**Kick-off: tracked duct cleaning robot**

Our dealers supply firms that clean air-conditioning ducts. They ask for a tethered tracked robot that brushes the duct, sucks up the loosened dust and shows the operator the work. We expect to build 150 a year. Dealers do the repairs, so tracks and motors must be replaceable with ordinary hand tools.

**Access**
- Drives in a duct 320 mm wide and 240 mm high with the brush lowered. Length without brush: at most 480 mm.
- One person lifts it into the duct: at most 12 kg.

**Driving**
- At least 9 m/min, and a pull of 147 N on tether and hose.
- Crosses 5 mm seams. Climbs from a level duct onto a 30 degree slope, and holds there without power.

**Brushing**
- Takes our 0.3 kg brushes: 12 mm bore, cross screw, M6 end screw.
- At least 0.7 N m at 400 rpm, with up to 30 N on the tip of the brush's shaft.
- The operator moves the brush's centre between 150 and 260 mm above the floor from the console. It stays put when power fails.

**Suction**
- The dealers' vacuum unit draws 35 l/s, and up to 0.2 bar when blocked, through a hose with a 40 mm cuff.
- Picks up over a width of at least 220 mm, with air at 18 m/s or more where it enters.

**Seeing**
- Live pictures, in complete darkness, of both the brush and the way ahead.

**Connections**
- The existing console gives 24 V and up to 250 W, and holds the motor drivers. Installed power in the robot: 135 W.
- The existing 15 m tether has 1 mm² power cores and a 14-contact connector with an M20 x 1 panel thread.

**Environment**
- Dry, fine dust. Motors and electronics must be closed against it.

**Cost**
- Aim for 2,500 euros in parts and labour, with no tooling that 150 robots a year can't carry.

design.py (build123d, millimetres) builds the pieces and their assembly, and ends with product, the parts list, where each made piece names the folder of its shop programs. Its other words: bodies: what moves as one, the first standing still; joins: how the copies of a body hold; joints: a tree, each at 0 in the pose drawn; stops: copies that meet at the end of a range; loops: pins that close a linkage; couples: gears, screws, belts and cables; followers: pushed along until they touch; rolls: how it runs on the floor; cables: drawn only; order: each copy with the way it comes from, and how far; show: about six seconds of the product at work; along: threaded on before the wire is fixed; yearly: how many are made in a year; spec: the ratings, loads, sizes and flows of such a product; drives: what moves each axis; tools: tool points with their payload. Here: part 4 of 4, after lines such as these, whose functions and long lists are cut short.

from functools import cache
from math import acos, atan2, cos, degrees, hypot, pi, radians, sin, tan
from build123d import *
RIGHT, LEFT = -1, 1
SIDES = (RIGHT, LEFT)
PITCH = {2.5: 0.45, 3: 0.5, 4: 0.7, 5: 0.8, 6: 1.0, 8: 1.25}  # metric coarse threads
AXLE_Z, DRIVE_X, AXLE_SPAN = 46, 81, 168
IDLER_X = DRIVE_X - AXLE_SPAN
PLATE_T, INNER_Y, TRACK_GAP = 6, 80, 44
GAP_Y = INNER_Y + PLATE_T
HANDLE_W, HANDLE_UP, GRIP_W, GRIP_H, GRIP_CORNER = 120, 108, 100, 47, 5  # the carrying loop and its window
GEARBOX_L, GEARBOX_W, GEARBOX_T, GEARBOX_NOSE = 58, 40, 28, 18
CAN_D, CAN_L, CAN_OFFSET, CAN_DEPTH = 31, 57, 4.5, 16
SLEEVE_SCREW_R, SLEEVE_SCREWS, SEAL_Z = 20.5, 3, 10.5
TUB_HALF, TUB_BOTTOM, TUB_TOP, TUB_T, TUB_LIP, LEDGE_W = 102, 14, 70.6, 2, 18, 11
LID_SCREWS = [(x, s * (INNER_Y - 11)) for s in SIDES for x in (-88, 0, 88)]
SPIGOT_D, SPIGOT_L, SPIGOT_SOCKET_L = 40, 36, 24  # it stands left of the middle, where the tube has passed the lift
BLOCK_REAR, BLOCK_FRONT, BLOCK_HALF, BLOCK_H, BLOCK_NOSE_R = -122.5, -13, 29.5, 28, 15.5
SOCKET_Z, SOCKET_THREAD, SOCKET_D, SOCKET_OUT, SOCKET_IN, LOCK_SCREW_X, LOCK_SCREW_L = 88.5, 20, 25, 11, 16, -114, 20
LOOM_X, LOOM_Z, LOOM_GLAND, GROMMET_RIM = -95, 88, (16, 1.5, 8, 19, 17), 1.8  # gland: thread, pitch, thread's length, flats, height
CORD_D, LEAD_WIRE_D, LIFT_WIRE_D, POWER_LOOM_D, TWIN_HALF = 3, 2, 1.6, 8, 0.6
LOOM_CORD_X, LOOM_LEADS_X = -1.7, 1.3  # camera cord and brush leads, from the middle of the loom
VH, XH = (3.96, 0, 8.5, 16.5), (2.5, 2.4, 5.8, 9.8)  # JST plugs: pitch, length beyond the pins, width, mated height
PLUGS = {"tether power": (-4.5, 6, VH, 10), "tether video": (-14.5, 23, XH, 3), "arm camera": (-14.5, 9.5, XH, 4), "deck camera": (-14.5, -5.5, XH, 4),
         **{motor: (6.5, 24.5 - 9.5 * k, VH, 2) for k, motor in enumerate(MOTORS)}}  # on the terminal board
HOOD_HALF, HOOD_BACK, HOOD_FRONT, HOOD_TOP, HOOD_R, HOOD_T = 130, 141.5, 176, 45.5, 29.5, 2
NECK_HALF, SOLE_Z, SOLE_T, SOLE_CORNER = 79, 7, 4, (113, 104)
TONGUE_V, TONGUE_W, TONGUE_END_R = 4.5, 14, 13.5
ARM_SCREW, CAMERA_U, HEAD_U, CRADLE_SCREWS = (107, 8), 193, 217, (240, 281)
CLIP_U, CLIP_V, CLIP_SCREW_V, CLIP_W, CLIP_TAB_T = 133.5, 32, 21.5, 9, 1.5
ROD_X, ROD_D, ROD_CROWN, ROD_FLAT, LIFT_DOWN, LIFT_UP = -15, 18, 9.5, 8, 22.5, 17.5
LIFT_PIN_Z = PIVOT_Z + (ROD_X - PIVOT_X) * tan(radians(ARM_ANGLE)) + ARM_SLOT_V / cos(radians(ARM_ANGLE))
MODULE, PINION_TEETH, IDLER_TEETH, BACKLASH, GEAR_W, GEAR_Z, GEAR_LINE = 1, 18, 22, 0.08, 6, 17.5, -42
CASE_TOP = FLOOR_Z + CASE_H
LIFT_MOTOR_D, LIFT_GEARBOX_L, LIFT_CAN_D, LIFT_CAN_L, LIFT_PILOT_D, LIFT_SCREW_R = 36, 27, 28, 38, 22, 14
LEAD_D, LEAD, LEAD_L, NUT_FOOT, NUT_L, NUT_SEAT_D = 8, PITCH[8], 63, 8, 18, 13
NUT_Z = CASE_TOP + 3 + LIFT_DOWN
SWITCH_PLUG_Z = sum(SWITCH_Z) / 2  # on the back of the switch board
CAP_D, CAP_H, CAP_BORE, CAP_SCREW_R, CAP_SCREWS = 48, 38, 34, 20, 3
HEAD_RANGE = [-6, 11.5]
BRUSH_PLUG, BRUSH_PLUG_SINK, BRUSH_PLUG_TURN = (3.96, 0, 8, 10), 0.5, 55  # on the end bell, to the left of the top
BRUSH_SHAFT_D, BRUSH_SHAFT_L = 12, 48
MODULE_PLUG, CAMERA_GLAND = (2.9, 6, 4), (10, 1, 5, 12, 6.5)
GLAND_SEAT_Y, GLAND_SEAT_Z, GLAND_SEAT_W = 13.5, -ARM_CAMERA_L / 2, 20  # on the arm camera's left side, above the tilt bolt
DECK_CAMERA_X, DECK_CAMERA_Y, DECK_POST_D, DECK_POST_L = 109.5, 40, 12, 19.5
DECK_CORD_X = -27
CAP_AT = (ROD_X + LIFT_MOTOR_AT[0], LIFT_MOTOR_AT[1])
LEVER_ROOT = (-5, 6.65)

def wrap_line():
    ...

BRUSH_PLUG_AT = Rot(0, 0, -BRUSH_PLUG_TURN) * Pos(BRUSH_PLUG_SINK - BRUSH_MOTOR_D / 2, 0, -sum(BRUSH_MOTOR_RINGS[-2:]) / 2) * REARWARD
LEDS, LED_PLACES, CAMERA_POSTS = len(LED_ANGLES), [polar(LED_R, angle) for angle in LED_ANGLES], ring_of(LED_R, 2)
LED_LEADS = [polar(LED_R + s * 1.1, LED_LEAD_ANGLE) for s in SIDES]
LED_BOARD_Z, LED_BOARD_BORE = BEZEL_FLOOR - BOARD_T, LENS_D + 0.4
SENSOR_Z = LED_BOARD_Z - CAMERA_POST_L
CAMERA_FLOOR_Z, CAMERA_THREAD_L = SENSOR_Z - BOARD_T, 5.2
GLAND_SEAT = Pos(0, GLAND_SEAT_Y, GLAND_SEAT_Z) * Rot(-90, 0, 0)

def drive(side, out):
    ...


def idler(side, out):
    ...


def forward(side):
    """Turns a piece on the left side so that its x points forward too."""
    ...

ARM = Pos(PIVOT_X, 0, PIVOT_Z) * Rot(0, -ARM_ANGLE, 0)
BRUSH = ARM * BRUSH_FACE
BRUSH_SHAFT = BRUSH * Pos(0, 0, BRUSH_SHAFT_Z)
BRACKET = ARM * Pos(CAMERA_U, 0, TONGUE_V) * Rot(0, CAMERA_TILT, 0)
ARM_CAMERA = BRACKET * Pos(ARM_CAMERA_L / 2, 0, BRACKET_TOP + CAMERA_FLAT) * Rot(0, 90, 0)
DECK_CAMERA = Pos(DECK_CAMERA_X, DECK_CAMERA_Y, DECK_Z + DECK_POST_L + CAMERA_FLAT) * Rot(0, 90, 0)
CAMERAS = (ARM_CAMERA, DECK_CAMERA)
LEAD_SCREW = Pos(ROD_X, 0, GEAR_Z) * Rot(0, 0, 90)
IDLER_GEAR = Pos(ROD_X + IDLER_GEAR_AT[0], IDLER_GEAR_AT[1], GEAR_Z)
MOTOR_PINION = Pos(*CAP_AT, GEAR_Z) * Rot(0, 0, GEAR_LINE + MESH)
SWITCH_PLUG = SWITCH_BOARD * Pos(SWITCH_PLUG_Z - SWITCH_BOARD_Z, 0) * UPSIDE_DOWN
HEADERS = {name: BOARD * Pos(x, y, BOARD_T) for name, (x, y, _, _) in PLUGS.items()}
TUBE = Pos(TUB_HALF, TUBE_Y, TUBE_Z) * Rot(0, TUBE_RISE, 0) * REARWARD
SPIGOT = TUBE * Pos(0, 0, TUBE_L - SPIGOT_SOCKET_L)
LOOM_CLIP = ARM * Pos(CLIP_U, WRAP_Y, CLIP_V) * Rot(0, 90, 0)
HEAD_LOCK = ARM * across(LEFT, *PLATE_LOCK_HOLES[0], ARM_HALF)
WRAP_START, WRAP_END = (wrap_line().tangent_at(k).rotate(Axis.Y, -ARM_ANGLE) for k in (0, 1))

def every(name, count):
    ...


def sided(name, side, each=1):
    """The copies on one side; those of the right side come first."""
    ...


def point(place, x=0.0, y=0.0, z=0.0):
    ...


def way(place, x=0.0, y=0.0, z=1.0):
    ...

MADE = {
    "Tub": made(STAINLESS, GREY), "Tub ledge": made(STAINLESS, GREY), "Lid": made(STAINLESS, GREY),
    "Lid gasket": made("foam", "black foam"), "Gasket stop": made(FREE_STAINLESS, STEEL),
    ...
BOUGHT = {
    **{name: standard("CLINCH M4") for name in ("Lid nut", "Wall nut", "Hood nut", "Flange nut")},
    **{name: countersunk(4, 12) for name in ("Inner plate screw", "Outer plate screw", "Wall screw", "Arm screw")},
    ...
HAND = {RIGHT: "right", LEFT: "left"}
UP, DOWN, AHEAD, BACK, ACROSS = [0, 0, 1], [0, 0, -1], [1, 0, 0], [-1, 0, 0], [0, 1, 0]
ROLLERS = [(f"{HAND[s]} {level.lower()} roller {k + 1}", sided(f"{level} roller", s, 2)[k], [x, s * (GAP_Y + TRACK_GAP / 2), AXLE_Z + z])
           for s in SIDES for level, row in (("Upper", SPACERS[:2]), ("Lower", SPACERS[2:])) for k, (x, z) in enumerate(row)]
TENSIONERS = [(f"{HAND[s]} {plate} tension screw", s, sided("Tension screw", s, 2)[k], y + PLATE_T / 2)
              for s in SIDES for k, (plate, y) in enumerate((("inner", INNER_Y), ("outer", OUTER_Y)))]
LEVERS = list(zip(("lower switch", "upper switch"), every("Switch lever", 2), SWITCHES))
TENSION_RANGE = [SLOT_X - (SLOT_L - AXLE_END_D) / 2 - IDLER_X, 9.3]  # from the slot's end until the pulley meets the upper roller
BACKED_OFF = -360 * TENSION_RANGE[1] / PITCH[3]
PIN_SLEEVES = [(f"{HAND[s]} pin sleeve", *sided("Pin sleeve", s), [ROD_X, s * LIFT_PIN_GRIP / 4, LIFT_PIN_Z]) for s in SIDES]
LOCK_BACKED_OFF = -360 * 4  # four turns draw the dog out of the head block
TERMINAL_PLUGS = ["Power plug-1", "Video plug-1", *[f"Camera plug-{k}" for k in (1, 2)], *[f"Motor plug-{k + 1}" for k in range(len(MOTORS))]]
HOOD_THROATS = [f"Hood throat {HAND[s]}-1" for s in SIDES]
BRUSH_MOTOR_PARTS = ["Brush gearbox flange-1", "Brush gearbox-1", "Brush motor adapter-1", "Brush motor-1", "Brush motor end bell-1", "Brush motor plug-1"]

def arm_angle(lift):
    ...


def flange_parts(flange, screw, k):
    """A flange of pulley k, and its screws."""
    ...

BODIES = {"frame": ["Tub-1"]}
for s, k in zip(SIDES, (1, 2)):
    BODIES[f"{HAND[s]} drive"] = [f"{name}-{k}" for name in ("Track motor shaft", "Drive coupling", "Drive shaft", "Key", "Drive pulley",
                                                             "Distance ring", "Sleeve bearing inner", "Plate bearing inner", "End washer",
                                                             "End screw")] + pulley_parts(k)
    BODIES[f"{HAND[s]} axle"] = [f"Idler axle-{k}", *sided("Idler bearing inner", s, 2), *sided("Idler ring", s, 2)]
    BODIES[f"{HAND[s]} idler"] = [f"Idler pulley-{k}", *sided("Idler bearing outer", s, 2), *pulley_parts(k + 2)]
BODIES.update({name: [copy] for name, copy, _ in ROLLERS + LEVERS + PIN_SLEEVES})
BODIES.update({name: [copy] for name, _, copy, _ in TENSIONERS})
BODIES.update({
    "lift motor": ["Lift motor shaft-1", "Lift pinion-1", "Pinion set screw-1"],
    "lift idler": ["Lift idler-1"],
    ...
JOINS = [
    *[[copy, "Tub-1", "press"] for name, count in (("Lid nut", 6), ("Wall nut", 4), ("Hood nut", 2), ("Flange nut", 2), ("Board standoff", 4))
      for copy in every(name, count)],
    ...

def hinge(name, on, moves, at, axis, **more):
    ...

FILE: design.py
JOINTS = [
    *[hinge(f"{HAND[s]} track", "frame", f"{HAND[s]} drive", point(drive(s, GAP_Y + TRACK_GAP / 2)), ACROSS) for s in SIDES],
    *[{"name": f"{HAND[s]} tension", "type": "slide", "on": "frame", "moves": f"{HAND[s]} axle", "at": point(idler(s, GAP_Y + TRACK_GAP / 2)),
       "axis": AHEAD, "range": TENSION_RANGE,
       "after": {name: BACKED_OFF for name, side, _, _ in TENSIONERS if side == s},
       "holds_by": [sided("Tension screw", s, 2)[1], f"Outer plate {HAND[s]}-1"]} for s in SIDES],
    *[hinge(f"{HAND[s]} idler", f"{HAND[s]} axle", f"{HAND[s]} idler", point(idler(s, GAP_Y + TRACK_GAP / 2)), ACROSS) for s in SIDES],
    *[{"name": name, "type": "screw", "on": f"{HAND[s]} axle", "moves": name, "at": [IDLER_X, s * y, AXLE_Z], "axis": AHEAD, "pitch": PITCH[3],
       "range": [2 * BACKED_OFF, 0], "comes_out": True} for name, s, _, y in TENSIONERS],
    *[hinge(name, "frame", name, at, ACROSS) for name, _, at in ROLLERS],
    # The range runs between the hard stops; the end switches halt the rod 1.4 short of each, at 10 and 38 degrees of the arm
    {"name": "lift", "type": "slide", "on": "frame", "moves": "rod", "at": [ROD_X, 0, NUT_Z], "axis": UP, "range": [-LIFT_DOWN, LIFT_UP]},
    *[hinge(name, "frame", name, point(switch, LEVER_ROOT[0], 0, LEVER_ROOT[1]), way(switch, 0, 1, 0), range=[0, 19]) for name, _, switch in LEVERS],
    *[hinge(name, "rod", name, at, ACROSS) for name, _, at in PIN_SLEEVES],
    hinge("lift screw", "frame", "lift screw", point(LEAD_SCREW), UP),
    hinge("lift idler", "frame", "lift idler", point(IDLER_GEAR), UP),
    hinge("lift motor", "frame", "lift motor", point(MOTOR_PINION), UP),
    hinge("arm", "frame", "arm", point(ARM), [0, -1, 0], range=[arm_angle(-LIFT_DOWN), arm_angle(LIFT_UP)]),
    # The head bolt, drawn to 4 kN on bare faces, holds any angle; the lock screw also pins the head in line and at both ends of its range
    {"name": "head lock", "type": "screw", "on": "arm", "moves": "head lock", "at": point(HEAD_LOCK), "axis": way(HEAD_LOCK, z=-1), "pitch": PITCH[4],
     "range": [2 * LOCK_BACKED_OFF, 0], "comes_out": True},
    hinge("head angle", "arm", "head", point(ARM, HEAD_U, 0, TONGUE_V), [0, -1, 0], range=HEAD_RANGE, after={"head lock": LOCK_BACKED_OFF},
          holds_by=["Head block-1", "Arm plate right-1"]),
    hinge("camera tilt", "arm", "camera", point(BRACKET), [0, -1, 0], range=[-5, 25], holds_by=["Camera bracket-1", "Arm plate right-1"]),
    hinge("brush", "head", "brush", point(BRUSH), way(BRUSH)),
]
COUPLES = [
    *[{"follows": f"{HAND[s]} idler", "drive": f"{HAND[s]} track", "between": [f"Idler pulley-{k}", f"Drive pulley-{k}"], "belt": f"Track-{k}"}
      for s, k in zip(SIDES, (1, 2))],
    {"follows": "lift screw", "drive": "lift", "ratio": -360 / LEAD, "between": ["Lead screw-1", "Lift nut-1"]},
    {"follows": "lift idler", "drive": "lift screw", "ratio": -PINION_TEETH / IDLER_TEETH, "between": ["Lift idler-1", "Lift pinion-2"]},
    {"follows": "lift motor", "drive": "lift idler", "ratio": -IDLER_TEETH / PINION_TEETH, "between": ["Lift pinion-1", "Lift idler-1"]},
]


def put(names, source, travel=30, **more):
    return {"put": [names] if isinstance(names, str) else list(names), "from": list(source), "travel": travel, **more}


def first(*names):
    return {"put": list(names)}


def group(name, *steps):
    return {"group": name, "steps": list(steps)}


def against(direction):
    return [-v for v in direction]


def bearing(name, k):
    return [f"{name} bearing inner-{k}", f"{name} bearing outer-{k}"]


def screwed_on(flange, screw, k, source):
    ring, *screws = flange_parts(flange, screw, k)
    return put(ring, source), put(screws, source)


def track_unit_order(s):
    k, hand, out, inward = 1 + (s == LEFT), HAND[s], [0, s, 0], [0, -s, 0]
    inner, outer = 2 * k - 1, 2 * k
    return [
        group(f"{hand} inner plate", first(f"Inner plate {hand}-1"), put(sided("Plate spacer", s, 4), out), put(sided("Inner plate screw", s, 4), inward),
              put(f"Handle grip-{k}", out), put(sided("Grip screw", s, 2), inward)),
        put(f"@{hand} inner plate", out), put(sided("Wall screw", s, 2), out),
        {"put": [f"Track gearmotor-{k}", f"Track motor shaft-{k}"], "path": [[0, -s * 20, 0], [-18, 0, 0], [0, -s * 16, 0], [0, 0, 70]]},
        put(sided("Gearmotor screw", s, 4), out),
        put(f"Drive coupling-{k}", out),
        group(f"{hand} sleeve", first(f"Bearing sleeve-{k}"), put(f"Shaft seal-{k}", out), put(bearing("Sleeve", k), out), put(f"Drive shaft-{k}", out, 60),
              put(f"Key-{k}", UP)),
        put(f"@{hand} sleeve", out, 60), put(sided("Sleeve screw", s, SLEEVE_SCREWS), out),
        group(f"{hand} drive pulley", first(f"Drive pulley-{k}"), *screwed_on("Pulley flange", "Pulley screw", k, inward)),
        put(f"@{hand} drive pulley", out, 60), put(f"Distance ring-{k}", out),
        group(f"{hand} idler", first(f"Idler pulley-{k}"), *screwed_on("Pulley flange", "Pulley screw", k + 2, inward),
              put(bearing("Idler", inner), inward), put(f"Idler axle-{k}", out, 60), put(bearing("Idler", outer), out),
              put(f"Idler ring-{inner}", inward), put(f"Idler ring-{outer}", out)),
        put(f"@{hand} idler", out, 60), put(f"Tension screw-{inner}", BACK, 50),
        put(sided("Upper roller", s, 2) + sided("Lower roller", s, 2), out, 60),
        put(f"Track-{k}", out, 60),  # with the idler eased forward
        *screwed_on("Pulley cover", "Cover screw", k, out), *screwed_on("Pulley cover", "Cover screw", k + 2, out),
        group(f"{hand} outer plate", first(f"Outer plate {hand}-1"), put(bearing("Plate", k), inward)),
        put(f"@{hand} outer plate", out), put(sided("Outer plate screw", s, 4), out), put(f"End washer-{k}", out), put(f"End screw-{k}", out),
        put(f"Tension screw-{outer}", BACK, 50),
    ]


def camera_order(k, name, housing, gland_from):
    s, ahead = SIDES[k - 1], way(CAMERAS[k - 1])
    behind = against(ahead)
    return [
        group(f"{name} lamp", first(f"LED board-{k}"), put(sided("Infrared LED", s, LEDS), ahead, 10), put(sided("Camera post", s, 2), behind, 10)),
        group(f"{name} front", first(f"Camera bezel-{k}"), put(f"Dome window-{k}", behind), put(f"@{name} lamp", behind), put(f"Bezel seal-{k}", behind)),
        group(name, first(housing), put(f"Camera module-{k}", ahead), put(f"@{name} front", ahead), put(sided("Bezel screw", s, 2), ahead),
              put(f"Camera gland-{k}", gland_from)),
    ]


def into_tub(names, inward, *last):
    """Comes down through the tub's opening and then goes out under the lip."""
    return {"put": names, "path": [*last, [24 * v for v in inward], [0, 0, 60]]}


TO_RIGHT, TO_LEFT = [0, RIGHT, 0], [0, LEFT, 0]
# Screws without a lock nut go in with medium thread locker, or with silicone beside plastics; either seals the hole and is not listed as a join
ORDER = [
    first("Tub-1"), put(every("Tub ledge", 2), UP, 10),
    *[into_tub([copy], list(-Vector(x, y).normalized()), [0, 0, -3]) for copy, (x, y) in zip(every("Lid nut", 6), LID_SCREWS)],
    into_tub(sided("Wall nut", RIGHT, 2), TO_LEFT), into_tub(sided("Wall nut", LEFT, 2), TO_RIGHT), into_tub(every("Hood nut", 2), BACK),
    into_tub(every("Flange nut", 2), [1, -0.3, 0], [3, 0, 0]),
    put(every("Board standoff", 4), DOWN, 15),
    *track_unit_order(RIGHT), *track_unit_order(LEFT),
    group("terminal board", first("Terminal board-1"), put(TERMINAL_PLUGS, UP, 10)), put("@terminal board", UP, 60), put(every("Board screw", 4), UP, 60),
    group("lead screw", first("Lead screw-1"), put(bearing("Screw", 1), DOWN)),
    group("lift motor", first("Lift gearmotor-1", "Lift motor shaft-1"), put("Lift pinion-1", DOWN), put("Pinion set screw-1", way(MOTOR_PINION, 1, 0, 0), 10)),
    group("rod", first("Lift rod-1"), put("Lift nut-1", DOWN)),
    group("column", first("Lift column-1"), put("Column seal-1", UP, 20), put("@rod", UP, 60), put("Cam pin-1", BACK, 20), put("Guide bush-1", UP, 70),
          put("Rod seal-1", UP, 70)),
    group("switch board", first("Switch board-1"), put(["Limit switch-1", "Switch lever-1"], AHEAD, 10), put(["Limit switch-2", "Switch lever-2"], AHEAD, 10),
          put("Lift plug-1", BACK, 10)),
    group("lift", first("Gear case-1"), put("@lead screw", UP), put("Lift pinion-2", DOWN), put("Pinion set screw-2", TO_LEFT, 20),
          put("@lift motor", UP, 40), put(every("Lift motor screw", 4), DOWN), put("Lift idler-1", DOWN), put("Idler pin-1", DOWN),
          put("@column", UP, 70), put(every("Column screw", 2), UP, 15), put("@switch board", BACK), put(every("Switch board screw", 2), BACK, 15)),
    put("@lift", UP, 80), put(every("Case screw", 3), DOWN, 15),
    group("suction tube", first("Suction tube-1"), put("Tube flange-1", way(TUBE), 60), put("Hose spigot-1", way(TUBE), 50)),
    put("@suction tube", way(TUBE), 230), put(every("Flange screw", 2), BACK, 15),  # the welded flange is bedded on sealant against dust
    *camera_order(2, "deck camera", "Deck camera housing-1", BACK),
    # The socket's shell is screwed in empty, and its wired insert is lined up in the deep end of the cable way and clicks into it
    group("rear block", first("Rear block-1"), put("Tether socket-1", BACK), put("Socket lock screw-1", TO_RIGHT), put("Socket lock screw-2", TO_LEFT),
          put("Block gasket-1", DOWN, 10)),
    group("motor cap", first("Motor cap-1"), put("Cap seal-1", DOWN, 10)),
    group("head", first(*BRUSH_MOTOR_PARTS, "Brush motor shaft-1"), put("Band clamp-1", way(BRUSH), 120), put("Cradle-1", way(BRUSH), 70),
          put(every("Brush motor screw", 4), way(BRUSH), 15), put("Head block-1", way(ARM), 30), put(sided("Cradle screw", RIGHT, 2), TO_RIGHT),
          put(sided("Cradle screw", LEFT, 2), TO_LEFT), put("Brush shaft-1", way(BRUSH)), put("Brush pin-1", way(BRUSH, 1, 0, 0), 15),
          put("Clamp screw-1", way(BRUSH, 1, 0, 0), 20)),  # tightened once the head bolt has lined up the clamp's eye
    *camera_order(1, "arm camera", "Arm camera housing-1", TO_LEFT),
    group("camera", first("Camera bracket-1"), put("@arm camera", way(BRACKET)), put(every("Bracket screw", 2), against(way(BRACKET)))),
    group("arm", first("Arm plate left-1"), put("Arm hub-1", TO_RIGHT), put("Arm spacer-1", TO_RIGHT), put("Arm screw-2", TO_LEFT),
          put("Camera spacer-1", TO_RIGHT), put("Arm plate right-1", TO_RIGHT), put("Arm screw-1", TO_RIGHT), put("Pivot bush-1", TO_RIGHT),
          put("Pivot bush-2", TO_LEFT), put("@head", against(way(ARM)), 40), put("Head washer-1", TO_RIGHT), put("Head bolt-1", TO_RIGHT, 50),
          put("Head lock screw-1", TO_LEFT), put("Head washer-2", TO_LEFT), put("Head nut-1", TO_LEFT), put("@camera", way(ARM), 40),
          put("Tilt washer-1", TO_RIGHT), put("Tilt bolt-1", TO_RIGHT, 50), put("Tilt washer-2", TO_LEFT), put("Tilt nut-1", TO_LEFT)),
    # The deck is built and wired on the bench: the plugs pass the bare holes, and the slit gland and grommet close round the cords
    group("lid", first("Lid-1"), put("@rear block", UP), put(every("Block screw", 4), DOWN), put(every("Arm support", 2), UP),
          put(every("Support screw", 4), DOWN, 40), put("@motor cap", UP), put(every("Cap screw", CAP_SCREWS), DOWN), put("Deck grommet-1", UP, 10),
          put(every("Deck post", 2), UP), put("@deck camera", UP), put(every("Deck camera screw", 2), DOWN, 40), put("@arm", UP, 80),
          put("Pivot shaft-1", TO_RIGHT, 56), put("Pivot washer-1", TO_LEFT, 12), put("Pivot nut-1", TO_LEFT, 12), put("Loom gland-1", TO_LEFT, 15)),
    put("Lid gasket-1", UP, 110), put(every("Gasket stop", 6), UP, 10),
    put("@lid", UP, 110),  # its leads are plugged into the terminal board as it comes down
    put(every("Lid washer", 6), UP, 12), put(every("Lid screw", 6), UP, 12),
    put("Pin sleeve-1", TO_RIGHT), put("Pin sleeve-2", TO_LEFT), put("Lift pin-1", TO_RIGHT, 50),  # with PTFE grease on the journal; the slots stay dry
    put("Pin washer-1", TO_LEFT), put("Lift pin nut-1", TO_LEFT), put("Loom clip-1", TO_LEFT), put("Clip screw-1", TO_LEFT),
    {"put": ["Spiral wrap-1"], "in_place": "wound"}, {"put": ["Cable tie-1"], "in_place": "tied"},  # the wrap is held by the cords inside it too
    group("hood body", first("Hood shell-1"), put("Hood wall-1", DOWN, 60), put("Hood port-1", BACK), put(HOOD_THROATS, DOWN, 40),
          put(every("Sole boss", 4), DOWN)),
    group("hood", first("@hood body"), put("Port seal-1", BACK, 15), put("Port gasket-1", BACK, 15), put("Hood sole-1", DOWN), put(every("Sole screw", 4), DOWN)),
    put("@hood", AHEAD, 40), put(every("Hood screw", 2), AHEAD, 15),
]


def run(body, radius, *corners):
    """Points and directions of a cable that runs straight from corner to corner, bent to that radius."""
    places = [Vector(corner) for corner in corners]
    ways = [(b - a).normalized() for a, b in zip(places, places[1:])]
    through = [(body, places[0], ways[0])]
    for place, before, after in zip(places[1:], ways, ways[1:]):
        cut = radius * tan(radians(before.get_angle(after) / 2))
        through += [(body, place - before * cut, before), (body, place + after * cut, after)]
    return through + [(body, places[-1], ways[-1])]


def beside(through, offset):
    """A cable that keeps its place beside another; offset is that place at the first point."""
    offset, last, result = Vector(offset), through[0][2], []
    for body, place, heading in through:
        offset -= (last + heading) * (offset.dot(heading) / (1 + last.dot(heading)))
        result.append((body, place + offset, heading))
        last = heading
    return result


def turned_round(through):
    return [(body, place, -heading) for body, place, heading in through[::-1]]


def cable(d, finish, through):
    return {"d": d, "finish": finish, "through": [[body, [round(v, 2) for v in place], [round(v, 4) for v in heading]] for body, place, heading in through]}


def twin(d, through, level=0):
    """A red and a black lead side by side; at the point numbered level they lie along y."""
    def lead(offset):
        return turned_round(beside(turned_round(through[:level + 1]), offset))[:-1] + beside(through[level:], offset)

    return [cable(d, f"{colour} plastic", lead((0, s * TWIN_HALF * d, 0))) for s, colour in zip(SIDES, ("red", "black"))]


def from_plug(name, rise=8):
    """The top of a plug on the terminal board, and the first corner above it."""
    height = PLUGS[name][2][3]
    return point(HEADERS[name], z=height), point(HEADERS[name], z=height + rise)


def service_loop(name, x, y):
    """Corners from a plug on the terminal board to below the lid at x, y, with the slack that lets the lid come off over the rod."""
    rise, *turns, level = SERVICE_LOOPS[name]
    return *from_plug(name, rise), *turns, (x, y, level)


def free_loop(body, radius, offset, corners, end):
    """From the loom clip, offset below its middle, toward corners in the arm's frame, to end: a place on that body whose z points out along the cable."""
    *corners, stand_off = corners
    through = run("arm", radius, point(LOOM_CLIP, offset, 0, CLIP_W / 2), point(LOOM_CLIP, offset, 0, CLIP_W / 2 + radius / 2),
                  *[point(ARM, *corner) for corner in corners], point(end, z=stand_off), point(end))
    return through[:3] + [(body, place, heading) for _, place, heading in through[-3:]]


def motor_tail(side, beyond=0):
    return point(drive(side, INNER_Y - TUB_T) * forward(side), GEARBOX_NOSE - GEARBOX_L - CAN_L - beyond, -CAN_OFFSET, -CAN_DEPTH)


CORD_BEND, WIRE_BEND, LOOM_BEND, POWER_BEND = 10, 8, 11.5, 3 * POWER_LOOM_D
SOCKET_TAIL_X, LIFT_TAIL_Z, LIFT_WIRE_X = BLOCK_REAR + SOCKET_IN, CASE_TOP + LIFT_GEARBOX_L + LIFT_CAN_L, CAP_AT[0] - (LIFT_CAN_D + CAP_BORE) / 4
MODULE_PLUG_Z, LIFT_PLUG_X = CAMERA_FLOOR_Z - MODULE_PLUG[2], point(SWITCH_PLUG, z=XH[3])[0]
POWER_TAIL_Y, VIDEO_TAIL, VIDEO_DROP_X = -5, (4.5, SOCKET_Z - 7), -79
# Cable corners in the tub, after the rise from the plug; a service loop ends with the height of its last turn
SERVICE_LOOPS = {"tether video": (25, (-55, 36, 63), (-65, 62, 70), (-82, 30, 68), 54), "brush": (12, (-54, 33, 67), (-38, 71, 53), (-78, 36, 65), 65),
                 "arm camera": (12, (-82, -52, 41), (-52, -77, 54), (-89, -7, 61), 68), "deck camera": (7, (-72, -22, 47), (-92, 29, 65), (-57, 61, 59), 61)}
POWER_LOOP = (19, (-44, -60, 72), (-79, -73, 46), (-108, -43, 29), (-61, -4, 66), (-93, POWER_TAIL_Y, SOCKET_Z))
LEFT_TRACK_RUN = (6, (-36, 23, 61), (-21, 48, 62))
LOOM_DROP, LOOM_TURN_Y, LOOM_TOP = (-71, 5), BLOCK_HALF + LOOM_GLAND[4] + LOOM_BEND + 1, LOOM_Z + 2 * LOOM_BEND + 1
ARM_LOOM = run("frame", LOOM_BEND, (*LOOM_DROP, LOOM_Z - LOOM_BEND - 1), (*LOOM_DROP, LOOM_Z), (LOOM_X, LOOM_DROP[1], LOOM_Z), (LOOM_X, LOOM_TURN_Y, LOOM_Z),
               (LOOM_X, LOOM_TURN_Y, LOOM_TOP), (LOOM_X, 0, LOOM_TOP))[:-1]
ARM_LOOM += [("arm", Vector(point(ARM, *wrap_line().position_at(k / 10))), Vector(way(ARM, *wrap_line().tangent_at(k / 10)))) for k in range(11)]


def up_the_arm(name, radius, offset):
    """From a plug on the terminal board to the wrap's upper end, where it lies offset below the loom's middle."""
    loom = turned_round(beside(turned_round(ARM_LOOM), WRAP_END.rotate(Axis.Y, 90) * offset))
    foot = loom[0][1]
    return run("frame", radius, *service_loop(name, foot.X, foot.Y), foot)[:-1] + loom


# The two free loops beyond the clip: their corners, and how far the last one stands off the gland or plug
CAMERA_LOOP, BRUSH_LOOP = ((168, 27, 54), 17), ((160, 24, 18), (169, 40, 4), 15)
BRUSH_LOOM = up_the_arm("brush", WIRE_BEND, LOOM_LEADS_X)
BRUSH_LEADS = BRUSH_LOOM + free_loop("head", WIRE_BEND, LOOM_LEADS_X, BRUSH_LOOP, BRUSH * BRUSH_PLUG_AT * Pos(0, 0, BRUSH_PLUG[3]))
CAMERA_GLAND_MOUTH = ARM_CAMERA * GLAND_SEAT * Pos(0, 0, CAMERA_GLAND[4])
CAMERA_CORD = up_the_arm("arm camera", CORD_BEND, LOOM_CORD_X) + free_loop("camera", LOOM_BEND, LOOM_CORD_X, CAMERA_LOOP, CAMERA_GLAND_MOUTH)
CAMERA_CORD += run("camera", 3 * CORD_D, point(CAMERA_GLAND_MOUTH), point(ARM_CAMERA, z=GLAND_SEAT_Z), point(ARM_CAMERA, z=MODULE_PLUG_Z))[1:]

# Electrics. The operator's console, 15 m away, stays outside: the cables end at the tether socket.
#   Motor rail: 24 V 10 A from the console's 250 W supply, through a relay that the latching stop button drops and a reset button restores.
#     Four reversing PWM drivers, each with its own fuse and current limit, feed tether pairs of 1 mm2 and pins 1 to 8 of the power plug:
#     left and right track 1.5 A, 3.5 A peak (1.6 A slow fuses); brush 2.5 A, 5 A peak (2.5 A slow fuse); lift 0.7 A, 1.5 A peak (0.8 A slow fuse).
#     A driver trips after 2 s above its motor's rated current, until the stick is centred; each motor also has a 110 C cut-out that resets itself.
#     Each motor has a red and a black lead from its own plug. The lift's pass the switch board, whose two end switches open the circuit,
#     with a diode across each so that the lift can back off. Worm gears and the lead screw hold without brakes; there are no encoders or fans.
#   Camera rail: 24 V 0.3 A ahead of the relay, through a 0.5 A fuse in the console that guards the tether, to pins 9 and 10, and on through
#     a resettable fuse, a diode and a 12 V 0.5 A regulator on the terminal board. Each camera takes 12 V 0.15 A and returns its video by one
#     screened cord with a plug at each end; its ring of six infrared LEDs, 0.5 W, hangs on two leads from the sensor board.
#   The gland on the rear block's left side grips the arm's cords; from it they run in a free loop of 90 to the wrap, which the arm only bends.
#   A P-clip grips them again at the wrap's upper end. From it the camera's cord runs in a free loop to a gland, and the brush leads in another
#     to their plug; both lie outside the left plate, clear of the camera's swing, with slack for the whole tilt and head angle.
CABLES = [
    cable(POWER_LOOM_D, "grey plastic", run("frame", POWER_BEND, *from_plug("tether power", POWER_LOOP[0]), *POWER_LOOP[1:],
                                            (SOCKET_TAIL_X, POWER_TAIL_Y, SOCKET_Z))),
    cable(CORD_D, "black plastic", run("frame", CORD_BEND, *service_loop("tether video", VIDEO_DROP_X, VIDEO_TAIL[0]), (VIDEO_DROP_X, *VIDEO_TAIL),
                                       (SOCKET_TAIL_X, *VIDEO_TAIL))),
    *twin(LEAD_WIRE_D, run("frame", WIRE_BEND, *from_plug("right track", 10), motor_tail(RIGHT, 18), motor_tail(RIGHT))),
    *twin(LEAD_WIRE_D, run("frame", WIRE_BEND, *from_plug("left track", LEFT_TRACK_RUN[0]), *LEFT_TRACK_RUN[1:], motor_tail(LEFT, 12), motor_tail(LEFT))),
    *twin(LIFT_WIRE_D, run("frame", 6, *from_plug("lift"), (LIFT_PLUG_X - 10, XH[0], SWITCH_PLUG_Z), (LIFT_PLUG_X, XH[0], SWITCH_PLUG_Z))),
    *twin(LIFT_WIRE_D, run("frame", 6, (LIFT_PLUG_X, -XH[0], SWITCH_PLUG_Z), (LIFT_PLUG_X - 7, -XH[0], SWITCH_PLUG_Z),
                           (LIFT_PLUG_X - 7, CAP_AT[1], SWITCH_PLUG_Z), (LIFT_WIRE_X, CAP_AT[1], SWITCH_PLUG_Z + 1),
                           (LIFT_WIRE_X, CAP_AT[1], LIFT_TAIL_Z + 6), (CAP_AT[0] + 3, CAP_AT[1], LIFT_TAIL_Z + LIFT_WIRE_D / 2))),
    *twin(LEAD_WIRE_D, BRUSH_LEADS, len(BRUSH_LOOM)),
    cable(CORD_D, "black rubber", CAMERA_CORD),
    cable(CORD_D, "black rubber", run("frame", CORD_BEND, *service_loop("deck camera", DECK_CORD_X, DECK_CAMERA_Y),
                                      (DECK_CORD_X, DECK_CAMERA_Y, point(DECK_CAMERA)[2]), point(DECK_CAMERA, z=MODULE_PLUG_Z))),
    *[cable(1, f"{colour} plastic", run(body, 0, point(camera, *at, SENSOR_Z), point(camera, *at, LED_BOARD_Z)))
      for body, camera in zip(("camera", "frame"), CAMERAS) for colour, at in zip(("red", "black"), LED_LEADS)],
]

product = {
    "name": "Tracked duct cleaning robot",
    "yearly": 150,
    "pieces": {**{name: {"folder": name.lower().replace(" ", "_"), **piece} for name, piece in MADE.items()}, **BOUGHT},
    "bodies": BODIES,
    "joins": JOINS,
    "joints": JOINTS,
    "couples": COUPLES,
    "loops": [{"between": ["arm", "right pin sleeve"], "type": "slot", "at": [ROD_X, 0, LIFT_PIN_Z], "axis": ACROSS, "along": way(ARM, 1, 0, 0)}],
    "stops": [{"joint": "lift", "at": at, "between": ["Cam pin-1", "Lift column-1"]} for at in (-LIFT_DOWN, LIFT_UP)],
    "followers": [{"joint": name, "between": [copy, "Cam pin-1"], "toward": -1} for name, copy, _ in LEVERS],
    # It runs on the tracks, which go round with these flanged pulleys
    "rolls": {"along": AHEAD, "wheels": [[f"{HAND[s]} {joint}", f"{wheel} pulley-{k}", f"Pulley flange-{k + more}", f"Pulley cover-{k + more}"]
                                         for s, k in zip(SIDES, (1, 2)) for joint, wheel, more in (("track", "Drive", 0), ("idler", "Idler", 2))]},
    "drives": [
        *[{"joint": f"{HAND[s]} track", "by": [f"Track gearmotor-{k}", f"Track motor shaft-{k}"], "rated": 3.3, "peak": 7, "speed": 228}
          for s, k in zip(SIDES, (1, 2))],
        {"joint": "lift", "by": ["Lift gearmotor-1", "Lift motor shaft-1"], "rated": 250, "peak": 500, "speed": 6.7},
        {"joint": "brush", "by": ["Brush gearbox flange-1", "Brush motor shaft-1"], "rated": 0.8, "peak": 2.4, "speed": 2700},
    ],
    "tools": [{"on": "Brush shaft-1", "at": point(BRUSH_SHAFT, z=BRUSH_SHAFT_L), "payload_kg": 0.3}],
    "order": ORDER,
    "cables": CABLES,
    "show": [{"move": {"roll": 120, "lift": LIFT_UP, "brush": 1440}, "seconds": 2, "steady": True},
             {"move": {"roll": 420, "lift": -LIFT_DOWN, "brush": 5040}, "seconds": 5, "steady": True}],
    "spec": {"size": [None, 280, 265], "grams": 10500, "volts": 24, "watts": 135,
             "work": [{"drive": "lift", "by": "motor", "out": "arm", "travel": 30, "newtons": 3700, "rated": 250}],
             "loads": [*[{"joint": f"{HAND[s]} track", "newton_metres": 3.3} for s in SIDES], {"on": "Tether socket-1", "newtons": 147, "way": BACK},
                       {"on": "Brush shaft-1", "newtons": 30, "way": DOWN, "at": point(BRUSH_SHAFT, z=BRUSH_SHAFT_L)},
                       {"on": "Hood shell-1", "newtons": 147, "way": BACK}, {"on": "Hood sole-1", "newtons": 50, "way": UP, "at": [HOOD_FRONT - 2, 0, SOLE_Z]},
                       {"on": "Inner plate right-1", "newtons": 103, "way": UP, "at": [0, RIGHT * (INNER_Y + PLATE_T / 2), AXLE_Z + HANDLE_UP]}],
             "flows": [{"of": "air", "bar": 0.2, "in": [(HOOD_BACK + HOOD_FRONT) / 2, 0, SOLE_Z + 2],
                        "out": point(SPIGOT, z=SPIGOT_L - 2), "bore": 20}]},  # the pressure is a vacuum
}
